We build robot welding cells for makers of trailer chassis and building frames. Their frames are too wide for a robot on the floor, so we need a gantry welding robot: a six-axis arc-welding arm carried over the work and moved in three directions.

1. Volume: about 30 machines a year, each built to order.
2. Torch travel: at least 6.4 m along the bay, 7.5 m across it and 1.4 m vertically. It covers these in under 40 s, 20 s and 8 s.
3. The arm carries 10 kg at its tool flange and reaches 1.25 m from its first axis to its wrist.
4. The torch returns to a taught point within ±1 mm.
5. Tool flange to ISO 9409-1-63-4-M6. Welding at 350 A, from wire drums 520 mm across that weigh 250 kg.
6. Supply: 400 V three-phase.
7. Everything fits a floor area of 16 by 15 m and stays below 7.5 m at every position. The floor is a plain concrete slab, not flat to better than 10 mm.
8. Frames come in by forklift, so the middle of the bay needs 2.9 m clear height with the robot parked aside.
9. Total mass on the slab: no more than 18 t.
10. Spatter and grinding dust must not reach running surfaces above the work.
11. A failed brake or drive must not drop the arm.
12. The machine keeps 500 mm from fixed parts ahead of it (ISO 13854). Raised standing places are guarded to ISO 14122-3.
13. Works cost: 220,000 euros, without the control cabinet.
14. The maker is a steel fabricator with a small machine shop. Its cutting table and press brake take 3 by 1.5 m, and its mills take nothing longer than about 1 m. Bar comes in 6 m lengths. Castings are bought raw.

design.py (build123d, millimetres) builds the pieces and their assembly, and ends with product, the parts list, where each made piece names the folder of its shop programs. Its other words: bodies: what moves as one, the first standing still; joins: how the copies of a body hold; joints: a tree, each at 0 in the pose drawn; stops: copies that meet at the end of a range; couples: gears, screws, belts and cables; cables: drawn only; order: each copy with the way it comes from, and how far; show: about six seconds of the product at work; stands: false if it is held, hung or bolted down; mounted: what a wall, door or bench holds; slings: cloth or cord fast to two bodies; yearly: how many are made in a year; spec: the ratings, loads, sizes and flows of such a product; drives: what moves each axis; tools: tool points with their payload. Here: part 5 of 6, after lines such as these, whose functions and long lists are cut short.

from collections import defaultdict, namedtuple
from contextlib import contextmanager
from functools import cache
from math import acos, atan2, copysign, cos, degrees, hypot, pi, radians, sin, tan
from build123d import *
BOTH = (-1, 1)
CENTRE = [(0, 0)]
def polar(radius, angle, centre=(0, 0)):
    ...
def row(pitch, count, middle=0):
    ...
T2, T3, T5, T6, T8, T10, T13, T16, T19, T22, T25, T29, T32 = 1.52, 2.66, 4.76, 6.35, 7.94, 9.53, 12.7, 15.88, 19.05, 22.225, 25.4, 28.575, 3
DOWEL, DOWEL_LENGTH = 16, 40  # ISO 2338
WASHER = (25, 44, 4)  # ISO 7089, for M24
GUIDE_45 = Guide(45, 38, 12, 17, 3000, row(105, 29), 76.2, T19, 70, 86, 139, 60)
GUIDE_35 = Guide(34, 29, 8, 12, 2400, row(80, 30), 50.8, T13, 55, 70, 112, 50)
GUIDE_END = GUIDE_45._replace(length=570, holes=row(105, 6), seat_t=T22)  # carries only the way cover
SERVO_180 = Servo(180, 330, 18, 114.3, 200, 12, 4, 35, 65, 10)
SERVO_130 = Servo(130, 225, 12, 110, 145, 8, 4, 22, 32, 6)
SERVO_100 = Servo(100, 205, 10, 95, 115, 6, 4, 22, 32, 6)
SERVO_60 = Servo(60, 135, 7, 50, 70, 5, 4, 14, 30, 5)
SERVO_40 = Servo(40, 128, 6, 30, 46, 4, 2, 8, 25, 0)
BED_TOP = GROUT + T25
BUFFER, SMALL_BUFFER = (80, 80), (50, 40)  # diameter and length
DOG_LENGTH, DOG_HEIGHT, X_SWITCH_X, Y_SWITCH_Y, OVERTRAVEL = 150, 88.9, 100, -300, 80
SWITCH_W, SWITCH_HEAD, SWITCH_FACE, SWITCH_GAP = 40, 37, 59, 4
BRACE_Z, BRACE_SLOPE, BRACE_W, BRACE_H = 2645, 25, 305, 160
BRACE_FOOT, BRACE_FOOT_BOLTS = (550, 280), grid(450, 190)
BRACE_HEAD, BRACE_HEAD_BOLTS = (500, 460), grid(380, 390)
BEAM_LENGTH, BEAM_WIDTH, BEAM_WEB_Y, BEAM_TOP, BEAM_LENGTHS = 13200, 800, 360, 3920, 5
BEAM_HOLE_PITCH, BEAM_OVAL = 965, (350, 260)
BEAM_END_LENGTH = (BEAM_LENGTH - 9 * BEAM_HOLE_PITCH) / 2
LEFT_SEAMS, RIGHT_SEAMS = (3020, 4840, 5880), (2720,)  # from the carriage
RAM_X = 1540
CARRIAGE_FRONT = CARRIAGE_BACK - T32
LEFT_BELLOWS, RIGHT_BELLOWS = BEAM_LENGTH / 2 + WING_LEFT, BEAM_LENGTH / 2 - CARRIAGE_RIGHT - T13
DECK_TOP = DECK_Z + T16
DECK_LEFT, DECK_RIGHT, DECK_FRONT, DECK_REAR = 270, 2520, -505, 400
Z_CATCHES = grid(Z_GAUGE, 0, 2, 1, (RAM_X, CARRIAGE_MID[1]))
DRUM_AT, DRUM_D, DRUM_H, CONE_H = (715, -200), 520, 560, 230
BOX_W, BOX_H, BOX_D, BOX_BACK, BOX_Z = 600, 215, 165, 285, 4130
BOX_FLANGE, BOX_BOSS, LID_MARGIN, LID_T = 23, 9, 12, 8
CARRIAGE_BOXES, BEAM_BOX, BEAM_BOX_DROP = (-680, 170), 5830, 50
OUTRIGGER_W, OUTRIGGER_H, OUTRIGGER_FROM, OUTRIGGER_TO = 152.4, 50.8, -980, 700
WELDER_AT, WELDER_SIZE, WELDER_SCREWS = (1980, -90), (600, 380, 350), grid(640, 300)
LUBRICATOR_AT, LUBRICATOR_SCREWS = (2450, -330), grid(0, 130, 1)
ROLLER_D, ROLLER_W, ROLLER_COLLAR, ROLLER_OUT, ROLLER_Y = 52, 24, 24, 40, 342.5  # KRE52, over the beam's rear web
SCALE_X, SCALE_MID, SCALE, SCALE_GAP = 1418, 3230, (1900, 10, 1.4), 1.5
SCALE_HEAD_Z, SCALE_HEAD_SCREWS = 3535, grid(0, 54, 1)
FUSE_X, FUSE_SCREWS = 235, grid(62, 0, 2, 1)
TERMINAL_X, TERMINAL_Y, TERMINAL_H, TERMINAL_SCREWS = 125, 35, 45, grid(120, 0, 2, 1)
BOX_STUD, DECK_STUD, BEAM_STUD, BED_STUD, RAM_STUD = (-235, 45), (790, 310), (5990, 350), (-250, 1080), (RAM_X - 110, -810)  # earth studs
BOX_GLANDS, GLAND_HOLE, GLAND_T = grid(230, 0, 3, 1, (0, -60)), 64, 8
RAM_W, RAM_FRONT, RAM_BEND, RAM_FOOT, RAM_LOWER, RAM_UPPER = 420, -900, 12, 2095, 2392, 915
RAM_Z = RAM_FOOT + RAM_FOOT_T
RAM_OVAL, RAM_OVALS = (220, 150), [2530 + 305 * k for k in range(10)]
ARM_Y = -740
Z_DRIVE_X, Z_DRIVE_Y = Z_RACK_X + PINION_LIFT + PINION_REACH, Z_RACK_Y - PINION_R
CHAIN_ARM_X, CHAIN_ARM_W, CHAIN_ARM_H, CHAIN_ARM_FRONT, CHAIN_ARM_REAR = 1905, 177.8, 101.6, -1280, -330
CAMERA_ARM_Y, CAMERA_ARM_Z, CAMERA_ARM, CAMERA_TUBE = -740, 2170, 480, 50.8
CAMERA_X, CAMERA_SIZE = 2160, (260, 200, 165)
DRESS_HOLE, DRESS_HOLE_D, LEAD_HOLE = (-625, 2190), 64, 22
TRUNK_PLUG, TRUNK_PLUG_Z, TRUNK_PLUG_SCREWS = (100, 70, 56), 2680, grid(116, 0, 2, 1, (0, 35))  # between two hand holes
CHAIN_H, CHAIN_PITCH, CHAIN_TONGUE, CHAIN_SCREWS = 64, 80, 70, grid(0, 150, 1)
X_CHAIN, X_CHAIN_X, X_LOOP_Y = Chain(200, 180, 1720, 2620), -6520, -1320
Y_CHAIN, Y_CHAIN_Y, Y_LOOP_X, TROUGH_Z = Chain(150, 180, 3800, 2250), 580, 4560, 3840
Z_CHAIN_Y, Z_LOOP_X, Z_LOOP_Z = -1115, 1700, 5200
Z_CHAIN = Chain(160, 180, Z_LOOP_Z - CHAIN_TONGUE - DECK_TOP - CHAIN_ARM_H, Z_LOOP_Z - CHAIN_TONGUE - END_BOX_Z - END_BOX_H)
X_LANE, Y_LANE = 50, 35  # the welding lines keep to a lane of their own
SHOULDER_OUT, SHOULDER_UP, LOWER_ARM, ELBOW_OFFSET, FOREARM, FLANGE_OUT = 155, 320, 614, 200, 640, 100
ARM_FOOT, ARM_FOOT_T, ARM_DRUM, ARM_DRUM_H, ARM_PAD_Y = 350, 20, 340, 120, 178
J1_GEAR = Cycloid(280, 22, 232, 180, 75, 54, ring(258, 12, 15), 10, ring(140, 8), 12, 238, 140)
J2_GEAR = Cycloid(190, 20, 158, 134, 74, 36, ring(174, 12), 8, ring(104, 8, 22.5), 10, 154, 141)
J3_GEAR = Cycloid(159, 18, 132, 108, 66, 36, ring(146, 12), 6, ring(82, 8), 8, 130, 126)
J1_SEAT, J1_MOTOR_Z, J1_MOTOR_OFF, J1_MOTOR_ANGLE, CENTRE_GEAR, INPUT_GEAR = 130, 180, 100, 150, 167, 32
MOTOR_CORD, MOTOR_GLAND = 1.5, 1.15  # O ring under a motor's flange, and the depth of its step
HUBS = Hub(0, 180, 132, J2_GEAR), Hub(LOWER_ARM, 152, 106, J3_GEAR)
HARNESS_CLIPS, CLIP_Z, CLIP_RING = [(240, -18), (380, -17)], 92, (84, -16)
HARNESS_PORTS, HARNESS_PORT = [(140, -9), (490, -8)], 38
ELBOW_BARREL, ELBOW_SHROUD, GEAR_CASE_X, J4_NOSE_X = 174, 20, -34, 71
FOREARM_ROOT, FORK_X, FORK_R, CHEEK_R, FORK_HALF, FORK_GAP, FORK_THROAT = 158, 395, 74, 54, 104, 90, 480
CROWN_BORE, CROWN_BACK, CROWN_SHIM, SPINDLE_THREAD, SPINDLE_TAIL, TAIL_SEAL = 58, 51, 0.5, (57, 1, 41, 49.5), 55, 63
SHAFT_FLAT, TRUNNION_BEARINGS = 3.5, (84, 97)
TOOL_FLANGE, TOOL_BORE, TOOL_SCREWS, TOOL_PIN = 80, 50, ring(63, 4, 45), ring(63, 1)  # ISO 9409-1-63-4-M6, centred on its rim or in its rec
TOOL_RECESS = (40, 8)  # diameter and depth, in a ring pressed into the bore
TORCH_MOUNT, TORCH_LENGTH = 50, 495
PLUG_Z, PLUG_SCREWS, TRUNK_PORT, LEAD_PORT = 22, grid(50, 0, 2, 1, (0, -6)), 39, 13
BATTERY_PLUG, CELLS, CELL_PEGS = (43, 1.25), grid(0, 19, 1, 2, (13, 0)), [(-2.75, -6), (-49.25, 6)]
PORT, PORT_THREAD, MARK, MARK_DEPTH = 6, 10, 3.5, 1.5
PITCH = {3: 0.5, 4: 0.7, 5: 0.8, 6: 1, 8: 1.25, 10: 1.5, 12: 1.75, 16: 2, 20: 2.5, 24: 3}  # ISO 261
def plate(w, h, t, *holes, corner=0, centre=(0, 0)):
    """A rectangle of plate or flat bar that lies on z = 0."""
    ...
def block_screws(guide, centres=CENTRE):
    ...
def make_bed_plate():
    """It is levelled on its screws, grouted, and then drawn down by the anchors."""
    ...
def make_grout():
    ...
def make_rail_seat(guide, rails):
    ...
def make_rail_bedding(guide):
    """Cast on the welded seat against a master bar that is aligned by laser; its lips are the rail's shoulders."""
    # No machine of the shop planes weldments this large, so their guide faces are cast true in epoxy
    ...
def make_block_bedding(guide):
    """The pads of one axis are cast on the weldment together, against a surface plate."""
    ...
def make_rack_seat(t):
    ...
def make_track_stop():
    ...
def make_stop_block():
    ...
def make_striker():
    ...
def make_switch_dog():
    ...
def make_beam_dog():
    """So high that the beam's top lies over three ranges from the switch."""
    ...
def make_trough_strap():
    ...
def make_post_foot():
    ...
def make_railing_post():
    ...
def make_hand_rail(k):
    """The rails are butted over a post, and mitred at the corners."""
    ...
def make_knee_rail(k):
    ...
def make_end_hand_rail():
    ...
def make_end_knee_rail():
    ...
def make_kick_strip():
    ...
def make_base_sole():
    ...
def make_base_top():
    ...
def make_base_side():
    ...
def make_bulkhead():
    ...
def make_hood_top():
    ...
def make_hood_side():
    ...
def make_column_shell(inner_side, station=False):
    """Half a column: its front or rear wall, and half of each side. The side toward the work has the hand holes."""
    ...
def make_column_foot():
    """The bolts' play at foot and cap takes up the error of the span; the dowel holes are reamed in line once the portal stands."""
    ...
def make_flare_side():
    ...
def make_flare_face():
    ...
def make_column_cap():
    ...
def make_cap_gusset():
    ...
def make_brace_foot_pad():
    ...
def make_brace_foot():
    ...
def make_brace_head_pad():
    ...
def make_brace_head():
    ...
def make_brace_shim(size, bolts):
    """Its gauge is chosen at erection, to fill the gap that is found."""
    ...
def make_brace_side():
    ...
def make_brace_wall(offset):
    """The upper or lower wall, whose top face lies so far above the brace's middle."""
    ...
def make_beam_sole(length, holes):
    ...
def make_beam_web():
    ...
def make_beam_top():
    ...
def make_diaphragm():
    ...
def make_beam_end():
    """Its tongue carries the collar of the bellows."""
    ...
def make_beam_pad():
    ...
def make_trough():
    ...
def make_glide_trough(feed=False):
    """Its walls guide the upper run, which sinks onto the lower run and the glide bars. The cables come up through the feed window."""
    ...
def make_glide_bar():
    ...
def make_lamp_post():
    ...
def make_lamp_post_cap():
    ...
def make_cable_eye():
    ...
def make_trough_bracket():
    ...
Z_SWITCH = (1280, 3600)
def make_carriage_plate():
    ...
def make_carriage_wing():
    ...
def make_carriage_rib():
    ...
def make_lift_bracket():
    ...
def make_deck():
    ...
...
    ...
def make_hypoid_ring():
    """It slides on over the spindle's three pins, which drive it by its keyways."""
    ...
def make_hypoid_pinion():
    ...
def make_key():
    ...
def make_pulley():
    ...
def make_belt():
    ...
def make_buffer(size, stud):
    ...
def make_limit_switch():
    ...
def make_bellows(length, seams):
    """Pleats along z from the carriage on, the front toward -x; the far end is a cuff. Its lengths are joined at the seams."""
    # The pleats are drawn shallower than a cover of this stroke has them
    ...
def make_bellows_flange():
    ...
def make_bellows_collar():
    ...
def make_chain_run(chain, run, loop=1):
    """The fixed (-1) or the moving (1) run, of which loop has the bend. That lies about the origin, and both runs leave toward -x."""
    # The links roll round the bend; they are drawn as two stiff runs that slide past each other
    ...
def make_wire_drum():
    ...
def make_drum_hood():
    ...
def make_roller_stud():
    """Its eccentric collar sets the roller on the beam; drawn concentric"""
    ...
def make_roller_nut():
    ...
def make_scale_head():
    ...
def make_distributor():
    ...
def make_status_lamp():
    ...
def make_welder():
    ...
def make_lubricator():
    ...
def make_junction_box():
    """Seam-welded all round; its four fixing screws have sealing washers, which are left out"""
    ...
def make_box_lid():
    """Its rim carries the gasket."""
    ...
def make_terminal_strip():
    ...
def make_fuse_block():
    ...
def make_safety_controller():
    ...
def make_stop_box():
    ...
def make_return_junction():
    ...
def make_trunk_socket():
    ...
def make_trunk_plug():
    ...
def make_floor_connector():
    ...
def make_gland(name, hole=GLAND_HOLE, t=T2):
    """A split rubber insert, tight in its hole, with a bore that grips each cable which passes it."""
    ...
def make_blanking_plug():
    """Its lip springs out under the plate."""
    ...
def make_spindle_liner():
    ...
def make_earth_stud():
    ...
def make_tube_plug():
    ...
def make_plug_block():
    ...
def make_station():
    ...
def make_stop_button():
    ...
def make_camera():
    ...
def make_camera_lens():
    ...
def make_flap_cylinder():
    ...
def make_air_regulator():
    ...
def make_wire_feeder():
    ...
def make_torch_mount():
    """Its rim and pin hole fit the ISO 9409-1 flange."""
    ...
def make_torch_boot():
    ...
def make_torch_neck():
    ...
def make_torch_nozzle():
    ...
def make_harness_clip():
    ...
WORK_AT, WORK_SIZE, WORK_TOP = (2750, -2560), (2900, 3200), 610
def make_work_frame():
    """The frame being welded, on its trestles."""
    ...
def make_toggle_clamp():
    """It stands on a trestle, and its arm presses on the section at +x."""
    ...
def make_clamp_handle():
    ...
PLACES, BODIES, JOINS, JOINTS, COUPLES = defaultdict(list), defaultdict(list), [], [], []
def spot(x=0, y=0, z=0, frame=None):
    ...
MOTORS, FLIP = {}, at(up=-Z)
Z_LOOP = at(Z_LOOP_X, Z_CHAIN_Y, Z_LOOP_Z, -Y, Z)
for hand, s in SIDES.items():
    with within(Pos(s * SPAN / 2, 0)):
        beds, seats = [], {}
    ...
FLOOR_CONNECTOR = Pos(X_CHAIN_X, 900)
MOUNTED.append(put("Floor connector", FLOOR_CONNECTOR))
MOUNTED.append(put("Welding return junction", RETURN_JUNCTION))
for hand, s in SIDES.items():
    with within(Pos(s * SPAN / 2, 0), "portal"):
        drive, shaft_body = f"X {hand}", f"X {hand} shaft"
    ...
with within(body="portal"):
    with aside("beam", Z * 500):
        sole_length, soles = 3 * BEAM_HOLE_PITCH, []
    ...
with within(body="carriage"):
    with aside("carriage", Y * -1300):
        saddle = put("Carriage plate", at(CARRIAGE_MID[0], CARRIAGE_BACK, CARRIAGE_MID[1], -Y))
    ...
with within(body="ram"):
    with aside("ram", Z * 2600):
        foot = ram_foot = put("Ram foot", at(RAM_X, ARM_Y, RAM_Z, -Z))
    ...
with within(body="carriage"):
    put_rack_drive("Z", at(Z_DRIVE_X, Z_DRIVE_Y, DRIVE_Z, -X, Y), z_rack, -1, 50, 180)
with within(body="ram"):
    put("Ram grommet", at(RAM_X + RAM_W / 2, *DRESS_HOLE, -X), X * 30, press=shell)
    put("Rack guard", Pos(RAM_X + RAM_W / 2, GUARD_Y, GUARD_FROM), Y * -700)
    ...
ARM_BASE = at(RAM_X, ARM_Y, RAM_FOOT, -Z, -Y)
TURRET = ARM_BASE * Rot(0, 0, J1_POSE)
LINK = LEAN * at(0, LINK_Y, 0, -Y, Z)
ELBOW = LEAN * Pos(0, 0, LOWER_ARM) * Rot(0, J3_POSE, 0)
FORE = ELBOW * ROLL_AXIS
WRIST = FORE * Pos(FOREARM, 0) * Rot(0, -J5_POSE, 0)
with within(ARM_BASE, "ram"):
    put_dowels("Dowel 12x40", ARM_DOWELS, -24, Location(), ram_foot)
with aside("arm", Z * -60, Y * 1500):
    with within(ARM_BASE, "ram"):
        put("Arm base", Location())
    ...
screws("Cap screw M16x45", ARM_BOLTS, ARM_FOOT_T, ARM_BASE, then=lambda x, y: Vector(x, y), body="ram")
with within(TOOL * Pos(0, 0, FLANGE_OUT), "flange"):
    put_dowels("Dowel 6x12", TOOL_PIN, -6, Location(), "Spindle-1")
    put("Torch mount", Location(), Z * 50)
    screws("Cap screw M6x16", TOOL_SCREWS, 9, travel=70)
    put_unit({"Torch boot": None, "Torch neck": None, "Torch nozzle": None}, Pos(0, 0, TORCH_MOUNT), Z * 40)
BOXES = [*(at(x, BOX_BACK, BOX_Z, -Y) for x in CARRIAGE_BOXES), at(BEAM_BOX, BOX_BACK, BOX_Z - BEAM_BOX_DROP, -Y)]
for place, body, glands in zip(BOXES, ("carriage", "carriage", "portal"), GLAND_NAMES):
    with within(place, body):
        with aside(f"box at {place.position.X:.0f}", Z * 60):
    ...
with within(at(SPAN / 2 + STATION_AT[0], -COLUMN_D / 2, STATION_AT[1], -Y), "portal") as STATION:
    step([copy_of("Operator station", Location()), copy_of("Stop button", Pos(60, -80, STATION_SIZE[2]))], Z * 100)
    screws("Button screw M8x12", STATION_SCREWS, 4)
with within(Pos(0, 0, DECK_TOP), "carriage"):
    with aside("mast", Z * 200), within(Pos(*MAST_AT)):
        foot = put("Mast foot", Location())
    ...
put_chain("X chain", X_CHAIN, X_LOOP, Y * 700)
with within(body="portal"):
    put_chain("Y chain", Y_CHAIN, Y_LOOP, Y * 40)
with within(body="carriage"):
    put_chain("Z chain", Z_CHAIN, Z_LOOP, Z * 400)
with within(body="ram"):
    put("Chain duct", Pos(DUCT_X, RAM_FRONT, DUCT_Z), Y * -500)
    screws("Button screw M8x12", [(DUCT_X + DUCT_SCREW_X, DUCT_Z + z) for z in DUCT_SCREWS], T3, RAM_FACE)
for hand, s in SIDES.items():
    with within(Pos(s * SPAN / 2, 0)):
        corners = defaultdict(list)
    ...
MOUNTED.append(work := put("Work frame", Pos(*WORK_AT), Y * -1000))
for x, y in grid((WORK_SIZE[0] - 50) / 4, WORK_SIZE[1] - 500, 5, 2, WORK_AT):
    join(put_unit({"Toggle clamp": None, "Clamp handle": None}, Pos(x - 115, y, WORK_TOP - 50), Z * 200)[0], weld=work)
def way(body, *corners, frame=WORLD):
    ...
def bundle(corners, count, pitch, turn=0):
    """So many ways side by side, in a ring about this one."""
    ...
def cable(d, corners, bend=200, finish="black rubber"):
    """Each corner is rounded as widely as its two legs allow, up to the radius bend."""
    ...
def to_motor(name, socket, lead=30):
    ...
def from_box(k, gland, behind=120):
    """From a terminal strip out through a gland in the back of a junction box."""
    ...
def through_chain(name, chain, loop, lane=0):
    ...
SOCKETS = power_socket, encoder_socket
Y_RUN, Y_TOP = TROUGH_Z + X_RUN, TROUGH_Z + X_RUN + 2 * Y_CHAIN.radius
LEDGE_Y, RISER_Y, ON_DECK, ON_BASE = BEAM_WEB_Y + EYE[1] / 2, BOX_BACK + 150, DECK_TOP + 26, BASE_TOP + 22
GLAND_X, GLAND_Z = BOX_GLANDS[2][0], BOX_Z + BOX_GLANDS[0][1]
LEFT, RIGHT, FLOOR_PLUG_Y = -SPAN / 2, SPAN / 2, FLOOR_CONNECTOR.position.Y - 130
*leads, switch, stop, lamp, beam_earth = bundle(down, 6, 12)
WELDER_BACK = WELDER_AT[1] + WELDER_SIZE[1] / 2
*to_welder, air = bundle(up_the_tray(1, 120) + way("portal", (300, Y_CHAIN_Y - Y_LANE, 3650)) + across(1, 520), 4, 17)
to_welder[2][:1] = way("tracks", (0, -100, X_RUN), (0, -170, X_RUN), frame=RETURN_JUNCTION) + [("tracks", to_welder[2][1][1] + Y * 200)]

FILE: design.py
for d, strand, x in zip((22, 10, 18), to_welder, row(60, 3, 1980)):
    cable(d, strand + way("carriage", (x, Y_CHAIN_Y - Y_LANE, Y_TOP), (x, WELDER_BACK, Y_TOP)))

# ---- Power box and signal box to what rides on the carriage
FRONT_LANE, EDGE_Y = WELDER_AT[1] - WELDER_SIZE[1] / 2 - 24, DECK_FRONT - 60
power, signal = (bundle(from_box(k, 1) + way("carriage", (CARRIAGE_BOXES[k] + 200, BOX_BACK + 120, z), (x, BOX_BACK + 120, z), (x, 200, ON_DECK), (x, 60, ON_DECK)), count, pitch)
                 for k, x, z, count, pitch in ((1, 1150, 4125, 6, 15.5), (0, 1220, 4175, 8, 12)))

for k, (d, strands, socket) in enumerate(zip((13, 8), (power, signal), SOCKETS)):
    cable(d, strands[0] + way("carriage", (1100 + 14 * k, EDGE_Y, ON_DECK)) + to_motor("Y", socket, 150))
    cable(d, strands[1] + way("carriage", (1300, FRONT_LANE + 12 * k, ON_DECK), (2120 + 90 * k, FRONT_LANE + 12 * k, ON_DECK), (2120 + 90 * k, Z_DRIVE_Y, ON_DECK)) + to_motor("Z", socket), 70)
cable(6, power[2] + way("carriage", (1300, FRONT_LANE, ON_DECK + 20), (LUBRICATOR_AT[0] - 55, FRONT_LANE, ON_DECK + 20)))
cable(6, power[3] + way("carriage", (1230, EDGE_Y, ON_DECK), (1230, CARRIAGE_FRONT - 25, 3685), (Z_CATCHES[0][0] - 34, CARRIAGE_FRONT - 25, 3685)), 40)
cable(6, power[5] + way("carriage", (1300, -420, ON_DECK), (1785, -420, ON_DECK), (1785, DECK_FRONT - 16, ON_DECK), (1785, DECK_FRONT - 16, 3685), (Z_CATCHES[1][0] + 34, DECK_FRONT - 16, 3685)), 40)
cable(6, signal[2] + way("carriage", (Z_SWITCH[0], CARRIAGE_FRONT - 32, ON_DECK), (Z_SWITCH[0], CARRIAGE_FRONT - 32, Z_SWITCH[1] + SWITCH_FACE)), 40)
cable(6, signal[3] + way("carriage", (1300, -40, ON_DECK), (1560, 150, ON_DECK), (DECK_RIGHT + 26, 150, ON_DECK), (DECK_RIGHT + 26, 70, DECK_TOP), (DECK_RIGHT + 26, Y_SWITCH_Y + SWITCH_W / 2, DECK_TOP)))
cable(8, signal[4] + way("carriage", (1260, -90, ON_DECK + 60), (WELDER_AT[0] - WELDER_SIZE[0] / 2, -90, ON_DECK + 60)))
cable(6, signal[7] + way("carriage", (SCALE_X + 34, DECK_FRONT - 20, ON_DECK), (SCALE_X + 34, DECK_FRONT - 20, SCALE_HEAD_Z), (SCALE_X + 8, DECK_FRONT - 20, SCALE_HEAD_Z)), 25)


def down_the_ram(lane, x, low):
    """Along the chain arm, through the Z chain and the end box, and down inside the ram."""
    rise, on_arm, y = Z_LOOP_X + Z_CHAIN.radius - 6, DECK_TOP + CHAIN_ARM_H + 24, Z_CHAIN_Y - lane
    return (way("carriage", (rise - lane, -480, on_arm), (rise, y, on_arm), (rise, y, on_arm + 72)) + through_chain("Z chain", Z_CHAIN, Z_LOOP, lane)
            + way("ram", (RAM_X, y, RAM_OVALS[3] + 40 - lane / 2), (x, ARM_Y - lane, RAM_OVALS[3] + 20 - lane / 2), (x, ARM_Y - lane, low)))


# ---- Arm power, arm signals and the camera's cable
# The arm's own two tails go up through the ram's foot, and are plugged in through a hand hole
*arm_trunks, camera_lead, ram_earth = bundle(down_the_ram(25, RAM_X, 2420), 4, 18)
for s, d, start, strand in zip(BOTH, (22, 14), (power[4], signal[5]), arm_trunks):
    x, (_, half, depth) = s * TRUNK_PORT, TRUNK_PLUG
    above, below = (way("ram", (s * 25, end * half, depth / 2), (s * 25, end * 170, depth / 2), frame=TRUNK_JOINT) for end in (1, -1))
    cable(d, start + way("carriage", (1300, -360 + 10 * s, ON_DECK), (1700, -360 + 10 * s, 4100)) + strand[:-1] + above[::-1])
    cable(d, below + way("ram", (x, 10, -120), (x, 10, 12), (x, -90, 12), (x, -125, PLUG_Z), (x, -ARM_PAD_Y, PLUG_Z), frame=ARM_BASE))
CAMERA_SIDE = CAMERA_X + CAMERA_SIZE[0] / 2
cable(7, signal[6] + way("carriage", (1300, -385, ON_DECK), (1700, -385, 4100)) + camera_lead
      + way("ram", (RAM_X + 60, CAMERA_ARM_Y, CAMERA_ARM_Z), (CAMERA_SIDE + 90, CAMERA_ARM_Y, CAMERA_ARM_Z), (CAMERA_SIDE + 90, CAMERA_ARM_Y, 2070), (CAMERA_SIDE, CAMERA_ARM_Y, 2070)))

# ---- Arm harness: plug block, J1 bore, a slack loop at J2, the hollow lower arm, a slack loop at J3, J4 bore
FEEDER = PLACES["Wire feeder"][0]
LOOP_Y, ROLL_IN = -93, GEAR_CASE_X - T10 - 13
(in_x, in_y), (out_x, out_y) = HARNESS_PORTS
up_the_arm = bundle(
    way("turret", (0, 0, 270), (-30, LOOP_Y, 270), (-205, LOOP_Y, 260), (-250, LOOP_Y, 390), frame=TURRET)
    + way("lower arm", (in_x, in_y, -38), (in_x, in_y, 36), (307, -20, 42), (out_x, out_y, 36), (out_x, out_y, -38), frame=LINK)
    + way("elbow", (50, LOOP_Y, -112), (-60, LOOP_Y, -112), (-125, LOOP_Y, -45), (-135, LOOP_Y, 50), (-135, -40, 70), frame=ELBOW), 9, 5.5)
through_roll = bundle(way("elbow", (-110, 80, -110), (ROLL_IN, 80, -60), (ROLL_IN, 80, 0), (ROLL_IN, 30, 0), (ROLL_IN, 8.5, 0), frame=FORE) + way("forearm", (220, 8.5, 0), frame=FORE), 4, 4.6)
for s, socket, sizes in zip(BOTH, SOCKETS, ((7.5, 7.5, 6.5, 5, 4.5, 4.5), (4.5,) * 7)):
    x = s * LEAD_PORT
    bore_way = way("ram", (x, -ARM_PAD_Y, PLUG_Z), (x, -130, PLUG_Z), (x, -95, 12), (x, 0, 12), (x, 0, 70), frame=ARM_BASE) + way("turret", (x, 0, 190), frame=TURRET)
    links, rolls = up_the_arm[2 + 2 * s:], through_roll[1 + s:]
    j1_z = J1_MOTOR_Z - socket(SERVO_130).Z
    tails = [way("turret", (x, 0, j1_z), (*polar(135, J1_MOTOR_ANGLE + 90), j1_z), frame=TURRET) + to_motor("J1", socket, 55),
             way("turret", (15, 0, SHOULDER_UP + 15 + 15 * s), frame=TURRET) + to_motor("J2", socket, 40),
             links[0] + to_motor("J3", socket, 65),
             links[1] + way("elbow", (-135, 0, 100), frame=ELBOW) + to_motor("J4", socket, 45),
             links[2] + rolls[0] + to_motor("J5", socket), links[3] + rolls[1] + to_motor("J6", socket)]
    if s > 0:  # the crash switch's cores go on from the feeder inside the torch cable
        tails.append(links[4] + way("elbow", (-110, 80, -110), (-100, 80, 0), (-100, 38, 0), frame=FORE))
    for d, strand, tail in zip(sizes, bundle(bore_way, len(sizes), max(sizes) - 0.3), tails):
        cable(d, strand + tail)

# ---- Welding lead and feeder lead with the gas, in grey sleeves from the ram's foot to the feeder; torch cable through the hollow wrist
WELDER_PLUG, PLUG_Z_ON_DECK = WELDER_AT[0] + WELDER_SIZE[0] / 2 + 25, DECK_TOP + 90
clips = [(x, y + CLIP_RING[0], CLIP_Z + CLIP_RING[1]) for x, y in HARNESS_CLIPS]
# Both leads share the hanging loop that lets J1 turn
slack = way("ram", (1800, -590, 1980), (1770, -580, 1880)) + way("turret", (1810, -640, 1720), (1950, -700, 1490), (1890, -420, 1480), (1830, -420, 1680))
to_sleeve = [slack + way("turret", (1700, -400, 1790), (1665, -400, 1990), (1725, -555, 1990)), []]
sleeves = [way("turret", (1725, -560, 1930), (1725, -560, 1890)) + way("lower arm", (130, *clips[0][1:]), (480, *clips[1][1:]), frame=LINK) + way("elbow", (270, -240, 130), (270, -19, 155), (130, -19, 155), frame=FEEDER),
           slack + way("lower arm", (1640, -420, 1660), (1625, -290, 1525)) + way("elbow", (312, -200, 125), (310, 19, 155), (130, 19, 155), frame=FEEDER)]
into_feeder = [way("elbow", (38, -19, 155), frame=FEEDER), way("elbow", (38, 19, 155), frame=FEEDER)]
starts = [way("carriage", (WELDER_PLUG, -30, PLUG_Z_ON_DECK), (2420, -30, PLUG_Z_ON_DECK), (2400, -200, 4200), (2250, -360, 4200), (1960, -360, 4130)),
          way("carriage", (1900, FRONT_LANE + 24, 4290), (1900, -400, 4290))]
DRESS_X, AIR_INLET = RAM_X + RAM_W / 2 + 90, (CAMERA * Pos(-CAMERA_SIZE[0] / 2 - 125, 0, -16)).position
out_of_ram = way("ram", *[(RAM_X + RAM_W / 2 + x, *DRESS_HOLE) for x in (-100, -T8 - 3, GLAND_T)], (DRESS_X, *DRESS_HOLE), (DRESS_X - 10, DRESS_HOLE[0] + 30, 2050))
*welding_leads, ram_air = bundle(down_the_ram(-25, RAM_X + 30, 2480) + out_of_ram, 3, 17.5)
for d, start, strand, loop, sleeve, end in zip((18, 14), starts, welding_leads, to_sleeve, sleeves, into_feeder):
    cable(d, start + strand + loop + sleeve + end)
    cable(38, sleeve, finish="#8e8e92 rubber")
# The torch cable swings wide round J5, which leaves it 20 longer than the straight wrist needs; the mount's rotary coupling keeps J4 and J6 from twisting it
cable(17, way("elbow", (ROLL_IN - 17, -7, 0), (60, -7, 0), frame=FORE) + way("forearm", (300, -7, 0), (FORK_THROAT + 20, 0, 0), (FOREARM - 68, 0, -36), frame=FORE)
      + way("wrist", (-36, 0, 0), (FLANGE_OUT + TORCH_MOUNT - 20, 0, 0), frame=WRIST), 60)
cable(8, air + way("carriage", (1700, 345, ON_DECK), (1420, 200, ON_DECK + 30), (1420, -400, ON_DECK + 50), (1700, -400, 4100)) + ram_air[:-1]
      + way("ram", (DRESS_X, DRESS_HOLE[0] - 20, AIR_INLET.Z), (DRESS_X, AIR_INLET.Y, AIR_INLET.Z), AIR_INLET))

# ---- Wire conduit from the drum over the mast to the feeder
cable(12, way("carriage", (*DRUM_AT, DECK_TOP + DRUM_H + CONE_H + 120), (740, -200, 5400), (560, -405, 5480), (-60, -560, 5560), (-330, -450, 5520), (-60, -300, 5530), (620, -490, 5380),
              (710, -600, 5000), (620, -600, 3890), (494, -600, 2570)) + way("ram", (350, -550, 1950), (330, -400, 1560))
      + way("elbow", (520, -150, 1290), (800, 120, 1250), (1080, 230, 1360)) + way("elbow", (0, 0, 320), (0, 0, 200), frame=FEEDER), 5000)
# A second, loose work lead is clipped to a trestle for trial welds, and taken off before X or Y travel far
cable(13, way("carriage", (WELDER_PLUG, -150, PLUG_Z_ON_DECK), (2370, -150, PLUG_Z_ON_DECK), (2330, -400, 4010), (2250, -590, 4000), (2490, -620, 3265))
      + way("tracks", (2720, -700, 2700), (3010, -800, 2130), (3320, -900, 1650), (3650, -1000, 1260), (4020, -1100, 1000), (4390, -1210, 830), (4340, -1210, WORK_TOP - 50)), 5000)
cable(3, way("ram", (45, -34, 22), (45, -34, 39), (*BATTERY_PLUG, 39), frame=CONNECTOR_PAD))  # battery lead

# ---- Protective earth: each box, lid and frame has a stud of its own, so that no fault current crosses a bearing
EARTH = "#7fb020 rubber"
for k, (body, frame) in enumerate(zip(("carriage", "carriage", "portal"), BOXES)):
    cable(4, way(body, (-TERMINAL_X - 45, TERMINAL_Y, TERMINAL_H), (-TERMINAL_X - 45, TERMINAL_Y, 70), (*BOX_STUD, 70), (*BOX_STUD, T2 + 20), frame=frame), finish=EARTH)
    cable(4, way(body, (*BOX_STUD, T2 + 20), (*BOX_STUD, 50), (BOX_STUD[0], 0, 50), (BOX_STUD[0], 0, 115), (*BOX_STUD, 115), (*BOX_STUD, BOX_D + LID_T - T2 - 20), frame=frame), finish=EARTH)
    for y in row(30, 2, TERMINAL_Y):  # 24 V to the branch fuses, and the fused branches back
        cable(5, way(body, *[(x, y, z) for x, s in ((TERMINAL_X + 45, 1), (FUSE_X - 3, -1)) for z in (TERMINAL_H, 70)[::s]], frame=frame))
cable(7, from_box(1, 0, 70) + way("carriage", (DECK_STUD[0], BOX_BACK + 70, GLAND_Z), (*DECK_STUD, DECK_TOP + 20)), 30, EARTH)
cable(7, beam_earth[:5] + way("portal", (*BEAM_STUD, GLAND_Z - BEAM_BOX_DROP), (*BEAM_STUD, BEAM_TOP + 20)), 30, EARTH)
cable(7, way("carriage", (*DECK_STUD, DECK_TOP + 20), (*DECK_STUD, ON_DECK + 30), (1080, 200, ON_DECK), (1080, -440, ON_DECK), (1700, -440, 4100)) + ram_earth
      + way("ram", (*RAM_STUD, RAM_Z + 100), (*RAM_STUD, RAM_Z + 20)), finish=EARTH)
cable(9, way("tracks", (X_CHAIN_X, FLOOR_CONNECTOR.position.Y + 100, BED_TOP + 9), (X_CHAIN_X, BED_STUD[1], BED_TOP + 9), (LEFT + BED_STUD[0] - 3, BED_STUD[1], BED_TOP + 9)), finish=EARTH)


# ======== The product ========

# The foundry delivers A356 aged to T6, and the steel works 42CrMo4 tempered; neither has a step of its own
STEEL, SHAFT_STEEL, GEAR_STEEL, IRON, CAST_ALLOY, ALLOY = "mild steel S235", "steel C45", "alloy steel 42CrMo4", "cast iron", "aluminium A356", "aluminium 6061-T6"
BLUE, ARM_BLUE, YELLOW, LEMON, BLACK, WHITE, GREY = "#1c6cc4 paint", "#1e60c8 paint", "#f2ae24 paint", "#e2cc20 paint", "#1c1c1e paint", "#ecebe4 paint", "#9a989c paint"
SERVOS = {frame: f"AC servo motor {rating}, with 24 V brake and absolute encoder" for frame, rating in (
    (180, "400 V 3 kW 19 N m"), (130, "400 V 3 kW 9.6 N m"), (100, "400 V 1.3 kW 4.1 N m"), (60, "200 V 400 W 1.27 N m"), (40, "200 V 150 W 0.48 N m"))}
REDUCERS = {
    "J1": "hollow cycloidal reducer size 100C, 140:1, with main bearings and input gears",
    "J2": "cycloidal reducer size 80N, 141:1, with main bearings and input gear",
    "J3": "cycloidal reducer size 42N, 126:1, with main bearings and input gear",
    "J4": "hollow strain wave reducer size 32, 30:1, with crossed roller bearing",
    "J5": "strain wave reducer size 20, 80:1, sealed, with crossed roller bearing and input shaft",
    "J6": "hypoid reducer gear set 2:50, lapped",
}
RACK_SET = "hardened helical rack and pinion set, module 3"
PLANETARY = "planetary gearbox size 142, 3 arcmin, with keyed input and DIN 5480 output in taper roller bearings, 30:1 on X, 25:1 on Y and 50:1 on Z"
ANGLE_GEARBOX = "spiral bevel gearbox size 160, 1:1, with keyed hollow input and output"
EPOXY = "steel-filled epoxy resin for machine guideways, poured in place"
STATION_UNIT = "operator station 24 V with two-channel emergency stop button, reset button and spring-return key switch"
STOP_UNIT = "emergency stop box IP65 24 V with latching two-channel button"
TRACK_ROLLER = "stud-type track roller bearing KRE52-PP with eccentric collar"
ARM_POLES = "keyed, 12 poles 830 V 40 A, 12 poles 400 V 10 A and 54 signal poles 50 V 4 A"
DRUM_HOOD = "pay-off cone for a 520 drum, with lever clamp ring and conduit coupling"
CAMERA_UNIT = "3D laser camera 24 V 30 W with flap cylinder and purge regulator"
WAY_COVER = "pleated way cover of flame-resistant fabric with guide frames for two size 45 rails and bonded end frames, 10.6 m open"
TORCH_UNIT = "gas-cooled robot MAG welding torch 350 A"


def made(folder, finish, material=STEEL):
    return {"folder": folder, "material": material, "finish": finish}


def bought(name, finish, grams, threads=(), **more):
    return {"bought": name, "finish": finish, "grams": grams, **({"threads": threads} if threads else {}), **more}


def tapped(points, d, level, run, side=Location()):
    return [{"male": False, "d": d, "pitch": PITCH[d], "from": spot(x, y, level, side), "to": spot(x, y, level + run, side)} for x, y in points]


def stud(d, pitch, length):
    return [{"male": True, "d": d, "pitch": pitch, "from": [0, 0, 0], "to": [0, 0, -length]}]


def block_threads(guide):
    return tapped(block_screws(guide), guide.screw, guide.total, -guide.sink)


def carrier_threads(unit):
    return tapped(unit.out_screws, unit.out_m, unit.length, -20) + tapped(CENTRE * (unit is not J1_GEAR), PORT, unit.length, -8)


def chain_run(chain, grams):
    return bought(f"nylon cable chain {CHAIN_H} x {chain.width}, R{chain.radius}", "#3a3a3c plastic", grams)


def gland(bores):
    return bought(f"split cable gland insert 64, IP65, with strain relief, bores {bores}", "black rubber", 45, material="rubber EPDM")


def drive(joint, rated, peak, speed, motor=None, **more):
    unit = MOTORS[motor or joint]
    return {"joint": joint, "by": [unit.stator, unit.rotor], "rated": rated, "peak": peak, "speed": speed, "brake": True, **more}


def copies(name, piece):
    return [place * piece for place in PLACES[name]]


if __name__ == "__main__":
    assembly = Compound(children=[
        *copies("Bed plate", make_bed_plate()),  # Bed plate
        *copies("Rail seat", make_rail_seat(GUIDE_45, 2)),  # Rail seat
        *copies("End rail seat", make_rail_seat(GUIDE_END, 1)),  # End rail seat
        *copies("Rack seat", make_rack_seat(T25)),  # Rack seat
        *copies("Track rack seat", make_rack_seat(T19)),  # Track rack seat
        *copies("Trough strap", make_trough_strap()),  # Trough strap
        *copies("Beam dog", make_beam_dog()),  # Beam dog
        *copies("Switch tab", make_switch_tab()),  # Switch tab
        *copies("Post foot", make_post_foot()),  # Post foot
        *copies("Cable eye", make_cable_eye()),  # Cable eye
        *copies("Track stop", make_track_stop()),  # Track stop
        *copies("Switch dog", make_switch_dog()),  # Switch dog
        *copies("Stop block", make_stop_block()),  # Stop block
        *copies("Striker", make_striker()),  # Striker
        *copies("Railing post", make_railing_post()),  # Railing post
        *copies("Front hand rail", make_hand_rail(0)),  # Front hand rail
        *copies("Middle hand rail", make_hand_rail(1)),  # Middle hand rail
        *copies("Rear hand rail", make_hand_rail(2)),  # Rear hand rail
        *copies("Front knee rail", make_knee_rail(0)),  # Front knee rail
        *copies("Middle knee rail", make_knee_rail(1)),  # Middle knee rail
        *copies("Rear knee rail", make_knee_rail(2)),  # Rear knee rail
        *copies("End hand rail", make_end_hand_rail()),  # End hand rail
        *copies("End knee rail", make_end_knee_rail()),  # End knee rail
        *copies("Kick strip", make_kick_strip()),  # Kick strip
        *copies("Base sole", make_base_sole()),  # Base sole
        *copies("Base top", make_base_top()),  # Base top
        *copies("Base side", make_base_side()),  # Base side
        *copies("Bulkhead", make_bulkhead()),  # Bulkhead
        *copies("Hood top", make_hood_top()),  # Hood top
        *copies("Hood side", make_hood_side()),  # Hood side
        *copies("Column shell", make_column_shell(1)),  # Column shell
        *copies("Mirrored column shell", make_column_shell(-1)),  # Mirrored column shell
        *copies("Station column shell", make_column_shell(-1, station=True)),  # Station column shell
        *copies("Column foot", make_column_foot()),  # Column foot
        *copies("Column cap", make_column_cap()),  # Column cap
        *copies("Flare side", make_flare_side()),  # Flare side
        *copies("Flare face", make_flare_face()),  # Flare face
        *copies("Cap gusset", make_cap_gusset()),  # Cap gusset
        *copies("Brace foot pad", make_brace_foot_pad()),  # Brace foot pad
        *copies("Brace foot", make_brace_foot()),  # Brace foot
        *copies("Brace head pad", make_brace_head_pad()),  # Brace head pad
        *copies("Brace head", make_brace_head()),  # Brace head
        *copies("Brace foot shim", make_brace_shim(BRACE_FOOT, BRACE_FOOT_BOLTS)),  # Brace foot shim
        *copies("Brace head shim", make_brace_shim(BRACE_HEAD, BRACE_HEAD_BOLTS)),  # Brace head shim
        *copies("Brace side", make_brace_side()),  # Brace side
        *copies("Brace top", make_brace_wall(BRACE_H / 2)),  # Brace top
        *copies("Brace bottom", make_brace_wall(T8 - BRACE_H / 2)),  # Brace bottom
        *copies("Beam sole", make_beam_sole(3 * BEAM_HOLE_PITCH, 3)),  # Beam sole
        *copies("Beam end sole", make_beam_sole(BEAM_END_LENGTH, 1)),  # Beam end sole
        *copies("Beam web", make_beam_web()),  # Beam web
        *copies("Beam top", make_beam_top()),  # Beam top
        *copies("Diaphragm", make_diaphragm()),  # Diaphragm
        *copies("Beam end", make_beam_end()),  # Beam end
        *copies("Beam pad", make_beam_pad()),  # Beam pad
        *copies("Chain trough", make_trough()),  # Chain trough
        *copies("Glide trough", make_glide_trough()),  # Glide trough
        *copies("Feed trough", make_glide_trough(feed=True)),  # Feed trough
        *copies("Glide bar", make_glide_bar()),  # Glide bar
        *copies("Lamp post", make_lamp_post()),  # Lamp post
        *copies("Lamp post cap", make_lamp_post_cap()),  # Lamp post cap
        *copies("Trough bracket", make_trough_bracket()),  # Trough bracket
        *copies("Chain lug", make_chain_lug()),  # Chain lug
        *copies("Chain riser", make_chain_riser()),  # Chain riser
        *copies("Carriage plate", make_carriage_plate()),  # Carriage plate
        *copies("Carriage wing", make_carriage_wing()),  # Carriage wing
        *copies("Carriage rib", make_carriage_rib()),  # Carriage rib
        *copies("Lift bracket", make_lift_bracket()),  # Lift bracket
        *copies("Deck", make_deck()),  # Deck
        *copies("Roller lug", make_roller_lug()),  # Roller lug
        *copies("Drum cleat", make_drum_cleat()),  # Drum cleat
        *copies("Outrigger", make_outrigger()),  # Outrigger
        *copies("Box post", make_box_post(DECK_TOP + OUTRIGGER_H)),  # Box post
        *copies("Long box post", make_box_post(BEAM_TOP + BEAM_BOX_DROP)),  # Long box post
        *copies("Mast foot", make_mast_foot()),  # Mast foot
        *copies("Mast socket", make_mast_socket()),  # Mast socket
        *copies("Mast collar", make_mast_collar()),  # Mast collar
        *copies("Mast", make_mast()),  # Mast
        *copies("Chain arm", make_chain_arm()),  # Chain arm
        *copies("Chain arm cap", make_chain_arm_cap()),  # Chain arm cap
        *copies("Ram shell", make_ram_shell(RAM_Z, RAM_LOWER)),  # Ram shell
        *copies("Upper ram shell", make_ram_shell(RAM_Z + RAM_LOWER, RAM_UPPER)),  # Upper ram shell
        *copies("Ram back", make_ram_back()),  # Ram back
        *copies("Upper ram back", make_upper_ram_back()),  # Upper ram back
        *copies("Ram foot", make_ram_foot()),  # Ram foot
        *copies("Ram cap", make_ram_cap()),  # Ram cap
        *copies("Ram rail seat", make_rail_seat(GUIDE_35, 1)),  # Ram rail seat
        *copies("Lug pad", make_lug_pad()),  # Lug pad
        *copies("Ram lug", make_ram_lug()),  # Ram lug
        *copies("Rack guard", make_rack_guard()),  # Rack guard
        *copies("Chain duct", make_chain_duct()),  # Chain duct
        *copies("End box wrap", make_end_box_wrap()),  # End box wrap
        *copies("End box top", make_end_box_top()),  # End box top
        *copies("End box side", make_end_box_side()),  # End box side
        *copies("End box flange", make_end_box_flange()),  # End box flange
        *copies("Camera arm", make_camera_arm()),  # Camera arm
        *copies("Camera arm foot", make_camera_arm_foot()),  # Camera arm foot
        *copies("Camera plate", make_camera_plate()),  # Camera plate
        *copies("Stop box plate", make_stop_box_plate()),  # Stop box plate
        *copies("Tray side", make_tray_side()),  # Tray side
        *copies("Tray rung", make_tray_rung()),  # Tray rung
        *copies("Tray foot", make_tray_foot()),  # Tray foot
        *copies("Tray tie", make_tray_tie()),  # Tray tie
        *copies("Arm base", make_arm_base()),  # Arm base
        *copies("Turret", make_turret()),  # Turret
        *copies("Lower arm", make_lower_arm()),  # Lower arm
        *copies("Elbow", make_elbow()),  # Elbow
        *copies("Forearm", make_forearm()),  # Forearm
        *copies("Wrist", make_wrist()),  # Wrist
        *copies("Shoulder cover", make_hub_cover(HUBS[0])),  # Shoulder cover
        *copies("Elbow cover", make_hub_cover(HUBS[1])),  # Elbow cover
        *copies("Shoulder pressure ring", make_pressure_ring(HUBS[0])),  # Shoulder pressure ring
        *copies("Elbow pressure ring", make_pressure_ring(HUBS[1])),  # Elbow pressure ring
        *copies("Gear cover", make_gear_cover()),  # Gear cover
        *copies("Wrist cover", make_wrist_cover()),  # Wrist cover
        *copies("Bearing retainer", make_bearing_retainer()),  # Bearing retainer
        *copies("Spindle retainer", make_spindle_retainer()),  # Spindle retainer
        *copies("Motor plate", make_motor_plate()),  # Motor plate
        *copies("Belt cover", make_belt_cover()),  # Belt cover
        *copies("Connector box", make_connector_box()),  # Connector box
        *copies("J4 pinion", make_roll_pinion()),  # J4 pinion
        *copies("J4 wheel", make_roll_wheel()),  # J4 wheel
        *copies("J6 pinion", make_turn_pinion()),  # J6 pinion
        *copies("J6 wheel", make_turn_wheel()),  # J6 wheel
        *copies("Trunnion", make_trunnion()),  # Trunnion
        *copies("Wrist nose", make_wrist_nose()),  # Wrist nose
        *copies("Spindle", make_spindle()),  # Spindle
        *copies("Spindle nut", make_spindle_nut()),  # Spindle nut
        *copies("Battery board", make_battery_board()),  # Battery board
        *copies("Rail 45", make_rail(GUIDE_45)),  # Rail 45
        *copies("End rail", make_rail(GUIDE_END)),  # End rail
        *copies("Guide block 45", make_guide_block(GUIDE_45)),  # Guide block 45
        *copies("Rail 35", make_rail(GUIDE_35)),  # Rail 35
        *copies("Guide block 35", make_guide_block(GUIDE_35)),  # Guide block 35
        *copies("Fall catch", make_guide_block(GUIDE_35)),  # Fall catch
        *copies("Rail 45 bedding", make_rail_bedding(GUIDE_45)),  # Rail 45 bedding
        *copies("Rail 35 bedding", make_rail_bedding(GUIDE_35)),  # Rail 35 bedding
        *copies("Block bedding 45", make_block_bedding(GUIDE_45)),  # Block bedding 45
        *copies("Block bedding 35", make_block_bedding(GUIDE_35)),  # Block bedding 35
        *copies("Grout", make_grout()),  # Grout
        *copies("Rack", make_rack()),  # Rack
        *copies("Pinion", make_pinion()),  # Pinion
        *copies("End washer", make_ring(13, 45, 6)),  # End washer
        *copies("Key", make_key()),  # Key
        *copies("Servo 180 stator", make_stator(SERVO_180)),  # Servo 180 stator
        *copies("Servo 180 rotor", make_rotor(SERVO_180)),  # Servo 180 rotor
        *copies("Servo 180 brake", make_brake(SERVO_180)),  # Servo 180 brake
        *copies("Servo 180 encoder", make_encoder(SERVO_180)),  # Servo 180 encoder
        *copies("Servo 130 stator", make_stator(SERVO_130)),  # Servo 130 stator
        *copies("Servo 130 rotor", make_rotor(SERVO_130)),  # Servo 130 rotor
        *copies("Servo 130 brake", make_brake(SERVO_130)),  # Servo 130 brake
        *copies("Servo 130 encoder", make_encoder(SERVO_130)),  # Servo 130 encoder
        *copies("Servo 100 stator", make_stator(SERVO_100)),  # Servo 100 stator
        *copies("Servo 100 rotor", make_rotor(SERVO_100)),  # Servo 100 rotor
        *copies("Servo 100 brake", make_brake(SERVO_100)),  # Servo 100 brake
        *copies("Servo 100 encoder", make_encoder(SERVO_100)),  # Servo 100 encoder
        *copies("Servo 60 stator", make_stator(SERVO_60)),  # Servo 60 stator
        *copies("Servo 60 rotor", make_rotor(SERVO_60)),  # Servo 60 rotor
        *copies("Servo 60 brake", make_brake(SERVO_60)),  # Servo 60 brake
        *copies("Servo 60 encoder", make_encoder(SERVO_60)),  # Servo 60 encoder
        *copies("Servo 40 stator", make_stator(SERVO_40)),  # Servo 40 stator
        *copies("Servo 40 rotor", make_rotor(SERVO_40)),  # Servo 40 rotor
        *copies("Servo 40 brake", make_brake(SERVO_40)),  # Servo 40 brake
        *copies("Servo 40 encoder", make_encoder(SERVO_40)),  # Servo 40 encoder
        *copies("Gearbox case", make_gearbox_case()),  # Gearbox case
        *copies("Gearbox output", make_gearbox_output()),  # Gearbox output
        *copies("Gearbox input", make_gearbox_input()),  # Gearbox input
        *copies("Angle gearbox case", make_angle_box_case()),  # Angle gearbox case
        *copies("Angle gearbox output", make_angle_box_output()),  # Angle gearbox output
        *copies("Angle gearbox input", make_angle_box_input()),  # Angle gearbox input

        *copies("Line shaft", make_line_shaft()),  # Line shaft
        *copies("J1 reducer case", make_reducer_case(J1_GEAR)),  # J1 reducer case
        *copies("J1 reducer carrier", make_reducer_carrier(J1_GEAR)),  # J1 reducer carrier
        *copies("J1 input gear", make_input_gear()),  # J1 input gear
        *copies("J1 oil seal", make_oil_seal(J1_GEAR)),  # J1 oil seal
        *copies("J1 O ring", make_o_ring(J1_GEAR.o_ring)),  # J1 O ring
        *copies("J2 reducer case", make_reducer_case(J2_GEAR)),  # J2 reducer case
        *copies("J2 reducer carrier", make_reducer_carrier(J2_GEAR)),  # J2 reducer carrier
        *copies("J2 input gear", make_input_gear()),  # J2 input gear
        *copies("J2 oil seal", make_oil_seal(J2_GEAR)),  # J2 oil seal
        *copies("J2 O ring", make_o_ring(J2_GEAR.o_ring)),  # J2 O ring
        *copies("J3 reducer case", make_reducer_case(J3_GEAR)),  # J3 reducer case
        *copies("J3 reducer carrier", make_reducer_carrier(J3_GEAR)),  # J3 reducer carrier
        *copies("J3 input gear", make_input_gear()),  # J3 input gear
        *copies("J3 oil seal", make_oil_seal(J3_GEAR)),  # J3 oil seal
        *copies("J3 O ring", make_o_ring(J3_GEAR.o_ring)),  # J3 O ring
        *copies("J1 centre gear", make_centre_gear()),  # J1 centre gear
        *copies("J1 tube seal", make_ring(J1_GEAR.bore + 4, 70, 8)),  # J1 tube seal
        *copies("J4 circular spline", make_roll_spline()),  # J4 circular spline
        *copies("J4 flexspline", make_roll_output()),  # J4 flexspline
        *copies("J4 wave generator", make_roll_wave()),  # J4 wave generator
        *copies("J5 circular spline", make_bend_spline()),  # J5 circular spline
        *copies("J5 flexspline", make_bend_output()),  # J5 flexspline
        *copies("J5 wave generator", make_bend_wave()),  # J5 wave generator
        *copies("Hypoid ring", make_hypoid_ring()),  # Hypoid ring
        *copies("Hypoid pinion", make_hypoid_pinion()),  # Hypoid pinion
        *copies("Pulley", make_pulley()),  # Pulley
        *copies("Belt", make_belt()),  # Belt
        *copies("Bearing double row inner ring", make_inner_ring(8, 22, 11)),  # Bearing double row inner ring
        *copies("Bearing 71812 inner ring", make_inner_ring(60, 78, 10)),  # Bearing 71812 inner ring
        *copies("Bearing double row outer ring", make_outer_ring(8, 22, 11)),  # Bearing double row outer ring
        *copies("Bearing 71812 outer ring", make_outer_ring(60, 78, 10)),  # Bearing 71812 outer ring
        *copies("Wheel washer", make_ring(3.2, 12, 1)),  # Wheel washer
        *copies("Crown pin", make_dowel(3, 6)),  # Crown pin
        *copies("Crown shim", make_ring(CROWN_BORE + 0.1, 65, CROWN_SHIM)),  # Crown shim
        *copies("Bearing spacer", make_ring(8.1, 12, TRUNNION_BEARINGS[1] - TRUNNION_BEARINGS[0] - 7)),  # Bearing spacer
        *copies("Grease plug", make_set_screw(PORT, 6)),  # Grease plug
        *copies("Tube seal", make_ring(35, 42, 4)),  # Tube seal
        *copies("Servo 130 O ring", make_o_ring(SERVO_130.pilot, MOTOR_CORD)),  # Servo 130 O ring
        *copies("Servo 100 O ring", make_o_ring(SERVO_100.pilot, MOTOR_CORD)),  # Servo 100 O ring
        *copies("Blanking plug", make_blanking_plug()),  # Blanking plug
        *copies("Spindle liner", make_spindle_liner()),  # Spindle liner
        *copies("Centring ring", make_ring(TOOL_RECESS[0], TOOL_BORE + 0.03, TOOL_RECESS[1])),  # Centring ring
        *copies("Earth stud", make_earth_stud()),  # Earth stud
        *copies("Ram grommet", make_gland("Ram grommet", DRESS_HOLE_D, T8)),  # Ram grommet
        *copies("Bearing 608 inner ring", make_inner_ring(8, 22, 7)),  # Bearing 608 inner ring
        *copies("Bearing 608 outer ring", make_outer_ring(8, 22, 7)),  # Bearing 608 outer ring
        *copies("Bearing 61808 inner ring", make_inner_ring(40, 52, 7)),  # Bearing 61808 inner ring
        *copies("Bearing 61808 outer ring", make_outer_ring(40, 52, 7)),  # Bearing 61808 outer ring
        *copies("Bearing 61814 inner ring", make_inner_ring(70, 90, 10)),  # Bearing 61814 inner ring
        *copies("Bearing 61814 outer ring", make_outer_ring(70, 90, 10)),  # Bearing 61814 outer ring
        *copies("Spindle seal", make_ring(65, 72, 4)),  # Spindle seal
        *copies("Spindle tail seal", make_ring(SPINDLE_TAIL, TAIL_SEAL, 4)),  # Spindle tail seal
        *copies("Track buffer", make_buffer(BUFFER, 12)),  # Track buffer
        *copies("Buffer", make_buffer(SMALL_BUFFER, 10)),  # Buffer
        *copies("Limit switch", make_limit_switch()),  # Limit switch
        *copies("Left bellows", make_bellows(LEFT_BELLOWS, LEFT_SEAMS)),  # Left bellows
        *copies("Right bellows", make_bellows(RIGHT_BELLOWS, RIGHT_SEAMS)),  # Right bellows
        *copies("Bellows flange", make_bellows_flange()),  # Bellows flange
        *copies("Bellows collar", make_bellows_collar()),  # Bellows collar
        *copies("X chain fixed run", make_chain_run(X_CHAIN, -1)),  # X chain fixed run
        *copies("X chain moving run", make_chain_run(X_CHAIN, 1)),  # X chain moving run
        *copies("Y chain fixed run", make_chain_run(Y_CHAIN, -1)),  # Y chain fixed run
        *copies("Y chain moving run", make_chain_run(Y_CHAIN, 1)),  # Y chain moving run
        *copies("Z chain fixed run", make_chain_run(Z_CHAIN, -1, loop=-1)),  # Z chain fixed run
        *copies("Z chain moving run", make_chain_run(Z_CHAIN, 1, loop=-1)),  # Z chain moving run
        *copies("Anchor", make_anchor()),  # Anchor
        *copies("Plug block", make_plug_block()),  # Plug block
        *copies("Wire drum", make_wire_drum()),  # Wire drum
        *copies("Drum hood", make_drum_hood()),  # Drum hood
        *copies("Welding source", make_welder()),  # Welding source
        *copies("Lubricator", make_lubricator()),  # Lubricator
        *copies("Terminal strip", make_terminal_strip()),  # Terminal strip
        *copies("Junction box", make_junction_box()),  # Junction box
        *copies("Box lid", make_box_lid()),  # Box lid
        *copies("Blind gland", make_gland("Blind gland")),  # Blind gland
        *copies("Signal gland", make_gland("Signal gland")),  # Signal gland
        *copies("Signal trunk gland", make_gland("Signal trunk gland")),  # Signal trunk gland
        *copies("Earth gland", make_gland("Earth gland")),  # Earth gland
        *copies("Power gland", make_gland("Power gland")),  # Power gland
        *copies("Power trunk gland", make_gland("Power trunk gland")),  # Power trunk gland
        *copies("Carriage gland", make_gland("Carriage gland")),  # Carriage gland
        *copies("Column gland", make_gland("Column gland")),  # Column gland
        *copies("Supply gland", make_gland("Supply gland")),  # Supply gland
        *copies("Fuse block", make_fuse_block()),  # Fuse block
        *copies("Safety controller", make_safety_controller()),  # Safety controller
        *copies("Stop box", make_stop_box()),  # Stop box
        *copies("Stop box button", make_stop_button()),  # Stop box button
        *copies("Status lamp", make_status_lamp()),  # Status lamp
        *copies("Scale tape", plate(*SCALE)),  # Scale tape
        *copies("Scale head", make_scale_head()),  # Scale head
        *copies("Grease distributor", make_distributor()),  # Grease distributor
        *copies("Welding return junction", make_return_junction()),  # Welding return junction
        *copies("Trunk socket", make_trunk_socket()),  # Trunk socket
        *copies("Trunk plug", make_trunk_plug()),  # Trunk plug
        *copies("Track roller stud", make_roller_stud()),  # Track roller stud
        *copies("Track roller ring", make_ring(30.06, ROLLER_D, ROLLER_W)),  # Track roller ring
        *copies("Roller nut", make_roller_nut()),  # Roller nut
        *copies("Drum clamp ring", make_ring(DRUM_D + 10, DRUM_D + 13, 33)),  # Drum clamp ring
        *copies("Tube plug", make_tube_plug()),  # Tube plug
        *copies("Floor connector", make_floor_connector()),  # Floor connector
        *copies("Operator station", make_station()),  # Operator station
        *copies("Stop button", make_stop_button()),  # Stop button
        *copies("Camera", make_camera()),  # Camera
        *copies("Camera lens", make_camera_lens()),  # Camera lens
        *copies("Flap cylinder", make_flap_cylinder()),  # Flap cylinder
        *copies("Air regulator", make_air_regulator()),  # Air regulator
        *copies("Wire feeder", make_wire_feeder()),  # Wire feeder
        *copies("Torch mount", make_torch_mount()),  # Torch mount
        *copies("Torch boot", make_torch_boot()),  # Torch boot
        *copies("Torch neck", make_torch_neck()),  # Torch neck
        *copies("Torch nozzle", make_torch_nozzle()),  # Torch nozzle
        *copies("Harness clip", make_harness_clip()),  # Harness clip
        *copies("Work frame", make_work_frame()),  # Work frame
        *copies("Toggle clamp", make_toggle_clamp()),  # Toggle clamp
        *copies("Clamp handle", make_clamp_handle()),  # Clamp handle
        *copies("J6 shaft", make_turn_shaft()),  # J6 shaft
        *copies("Dowel", make_dowel(DOWEL, DOWEL_LENGTH)),  # Dowel
        *copies("Dowel 4x12", make_dowel(4, 12)),  # Dowel 4x12
        *copies("Dowel 5x16", make_dowel(5, 16)),  # Dowel 5x16
        *copies("Dowel 6x12", make_dowel(6, 12)),  # Dowel 6x12
        *copies("Dowel 12x40", make_dowel(12, 40)),  # Dowel 12x40
        *copies("Bolt M12x25", make_bolt(12, 25)),  # Bolt M12x25
        *copies("Bolt M16x50", make_bolt(16, 50)),  # Bolt M16x50
        *copies("Bolt M20x40", make_bolt(20, 40)),  # Bolt M20x40
        *copies("Bolt M24x50", make_bolt(24, 50)),  # Bolt M24x50
        *copies("Bolt M24x60", make_bolt(24, 60)),  # Bolt M24x60
        *copies("Washer 24", make_ring(*WASHER)),  # Washer 24
        *copies("Button screw M3x6", make_button_screw(3, 6)),  # Button screw M3x6
        *copies("Button screw M5x10", make_button_screw(5, 10)),  # Button screw M5x10
        *copies("Button screw M6x10", make_button_screw(6, 10)),  # Button screw M6x10
        *copies("Button screw M6x12", make_button_screw(6, 12)),  # Button screw M6x12
        *copies("Button screw M6x16", make_button_screw(6, 16)),  # Button screw M6x16
        *copies("Button screw M6x20", make_button_screw(6, 20)),  # Button screw M6x20
        *copies("Button screw M8x12", make_button_screw(8, 12)),  # Button screw M8x12
        *copies("Button screw M8x16", make_button_screw(8, 16)),  # Button screw M8x16
        *copies("Cap screw M3x16", make_cap_screw(3, 16)),  # Cap screw M3x16
        *copies("Cap screw M4x8", make_cap_screw(4, 8)),  # Cap screw M4x8
        *copies("Cap screw M4x10", make_cap_screw(4, 10)),  # Cap screw M4x10
        *copies("Cap screw M4x12", make_cap_screw(4, 12)),  # Cap screw M4x12
        *copies("Cap screw M4x14", make_cap_screw(4, 14)),  # Cap screw M4x14
        *copies("Cap screw M4x20", make_cap_screw(4, 20)),  # Cap screw M4x20
        *copies("Cap screw M4x25", make_cap_screw(4, 25)),  # Cap screw M4x25
        *copies("Cap screw M5x10", make_cap_screw(5, 10)),  # Cap screw M5x10
        *copies("Cap screw M5x16", make_cap_screw(5, 16)),  # Cap screw M5x16
        *copies("Cap screw M5x20", make_cap_screw(5, 20)),  # Cap screw M5x20
        *copies("Cap screw M5x30", make_cap_screw(5, 30)),  # Cap screw M5x30
        *copies("Cap screw M6x16", make_cap_screw(6, 16)),  # Cap screw M6x16
        *copies("Cap screw M6x20", make_cap_screw(6, 20)),  # Cap screw M6x20
        *copies("Cap screw M6x25", make_cap_screw(6, 25)),  # Cap screw M6x25
        *copies("Cap screw M6x30", make_cap_screw(6, 30)),  # Cap screw M6x30
        *copies("Cap screw M8x16", make_cap_screw(8, 16)),  # Cap screw M8x16
        *copies("Cap screw M8x25", make_cap_screw(8, 25)),  # Cap screw M8x25
        *copies("Cap screw M8x30", make_cap_screw(8, 30)),  # Cap screw M8x30
        *copies("Cap screw M8x35", make_cap_screw(8, 35)),  # Cap screw M8x35
        *copies("Cap screw M8x45", make_cap_screw(8, 45)),  # Cap screw M8x45
        *copies("Cap screw M10x35", make_cap_screw(10, 35)),  # Cap screw M10x35
        *copies("Cap screw M10x40", make_cap_screw(10, 40)),  # Cap screw M10x40
        *copies("Cap screw M12x25", make_cap_screw(12, 25)),  # Cap screw M12x25
        *copies("Cap screw M12x35", make_cap_screw(12, 35)),  # Cap screw M12x35
        *copies("Cap screw M12x40", make_cap_screw(12, 40)),  # Cap screw M12x40
        *copies("Cap screw M12x45", make_cap_screw(12, 45)),  # Cap screw M12x45
        *copies("Cap screw M12x50", make_cap_screw(12, 50)),  # Cap screw M12x50
        *copies("Cap screw M12x80", make_cap_screw(12, 80)),  # Cap screw M12x80
        *copies("Cap screw M16x45", make_cap_screw(16, 45)),  # Cap screw M16x45
        *copies("Set screw M3x3", make_set_screw(3, 3)),  # Set screw M3x3
        *copies("Set screw M4x6", make_set_screw(4, 6)),  # Set screw M4x6
        *copies("Set screw M4x8", make_set_screw(4, 8)),  # Set screw M4x8
        *copies("Tapping screw 2.9x9.5", make_tapping_screw(2.9, 9.5)),  # Tapping screw 2.9x9.5
    ])

product = {
    "name": "Gantry welding robot system",
    "yearly": 30,
    "pieces": {
        "Bed plate": made("bed_plate", BLACK),
        "Rail seat": made("rail_seat", BLACK),
        "End rail seat": made("end_rail_seat", BLACK),
        "Rack seat": made("rack_seat", BLUE),
        "Track rack seat": made("track_rack_seat", BLACK),
        "Trough strap": made("trough_strap", BLACK),
        "Beam dog": made("beam_dog", BLUE),
        "Switch tab": made("switch_tab", BLACK),
        "Post foot": made("post_foot", LEMON),
        "Cable eye": made("cable_eye", BLUE),
        "Track stop": made("track_stop", BLACK),
        "Switch dog": made("switch_dog", BLACK),
        "Stop block": made("stop_block", BLACK),
        "Striker": made("striker", BLACK),
        "Railing post": made("railing_post", LEMON),
        "Front hand rail": made("front_hand_rail", LEMON),
        "Middle hand rail": made("middle_hand_rail", LEMON),
        "Rear hand rail": made("rear_hand_rail", LEMON),
        "Front knee rail": made("front_knee_rail", LEMON),
        "Middle knee rail": made("middle_knee_rail", LEMON),
        "Rear knee rail": made("rear_knee_rail", LEMON),
        "End hand rail": made("end_hand_rail", LEMON),
        "End knee rail": made("end_knee_rail", LEMON),
        "Kick strip": made("kick_strip", LEMON),
        "Base sole": made("base_sole", BLUE),
        "Base top": made("base_top", BLUE),
        "Base side": made("base_side", BLUE),
        "Bulkhead": made("bulkhead", BLUE),
        "Hood top": made("hood_top", YELLOW),
        "Hood side": made("hood_side", YELLOW),
        "Column shell": made("column_shell", BLUE),
        "Mirrored column shell": made("mirrored_column_shell", BLUE),
        "Station column shell": made("station_column_shell", BLUE),
        "Column foot": made("column_foot", BLUE),
        "Column cap": made("column_cap", BLUE),
        "Flare side": made("flare_side", BLUE),
        "Flare face": made("flare_face", BLUE),
        "Cap gusset": made("cap_gusset", BLUE),
        "Brace foot pad": made("brace_foot_pad", BLUE),
        "Brace foot": made("brace_foot", BLUE),
        "Brace head pad": made("brace_head_pad", BLUE),
        "Brace head": made("brace_head", BLUE),
        "Brace foot shim": made("brace_foot_shim", BLUE),
        "Brace head shim": made("brace_head_shim", BLUE),
        "Brace side": made("brace_side", BLUE),
        "Brace top": made("brace_top", BLUE),
        "Brace bottom": made("brace_bottom", BLUE),
        "Beam sole": made("beam_sole", BLUE),
        "Beam end sole": made("beam_end_sole", BLUE),
        "Beam web": made("beam_web", BLUE),
        "Beam top": made("beam_top", BLUE),
        "Diaphragm": made("diaphragm", BLUE),
        "Beam end": made("beam_end", BLUE),
        "Beam pad": made("beam_pad", BLUE),
        "Chain trough": made("chain_trough", BLUE),
        "Glide trough": made("glide_trough", BLUE),
        "Feed trough": made("feed_trough", BLUE),
        "Glide bar": made("glide_bar", BLUE),
        "Lamp post": made("lamp_post", GREY),
        "Lamp post cap": made("lamp_post_cap", GREY),
        "Trough bracket": made("trough_bracket", BLUE),
        "Chain lug": made("chain_lug", BLACK),
        "Chain riser": made("chain_riser", BLACK),
        "Carriage plate": made("carriage_plate", BLACK),
        "Carriage wing": made("carriage_wing", BLACK),
        "Carriage rib": made("carriage_rib", BLACK),
        "Lift bracket": made("lift_bracket", BLACK),
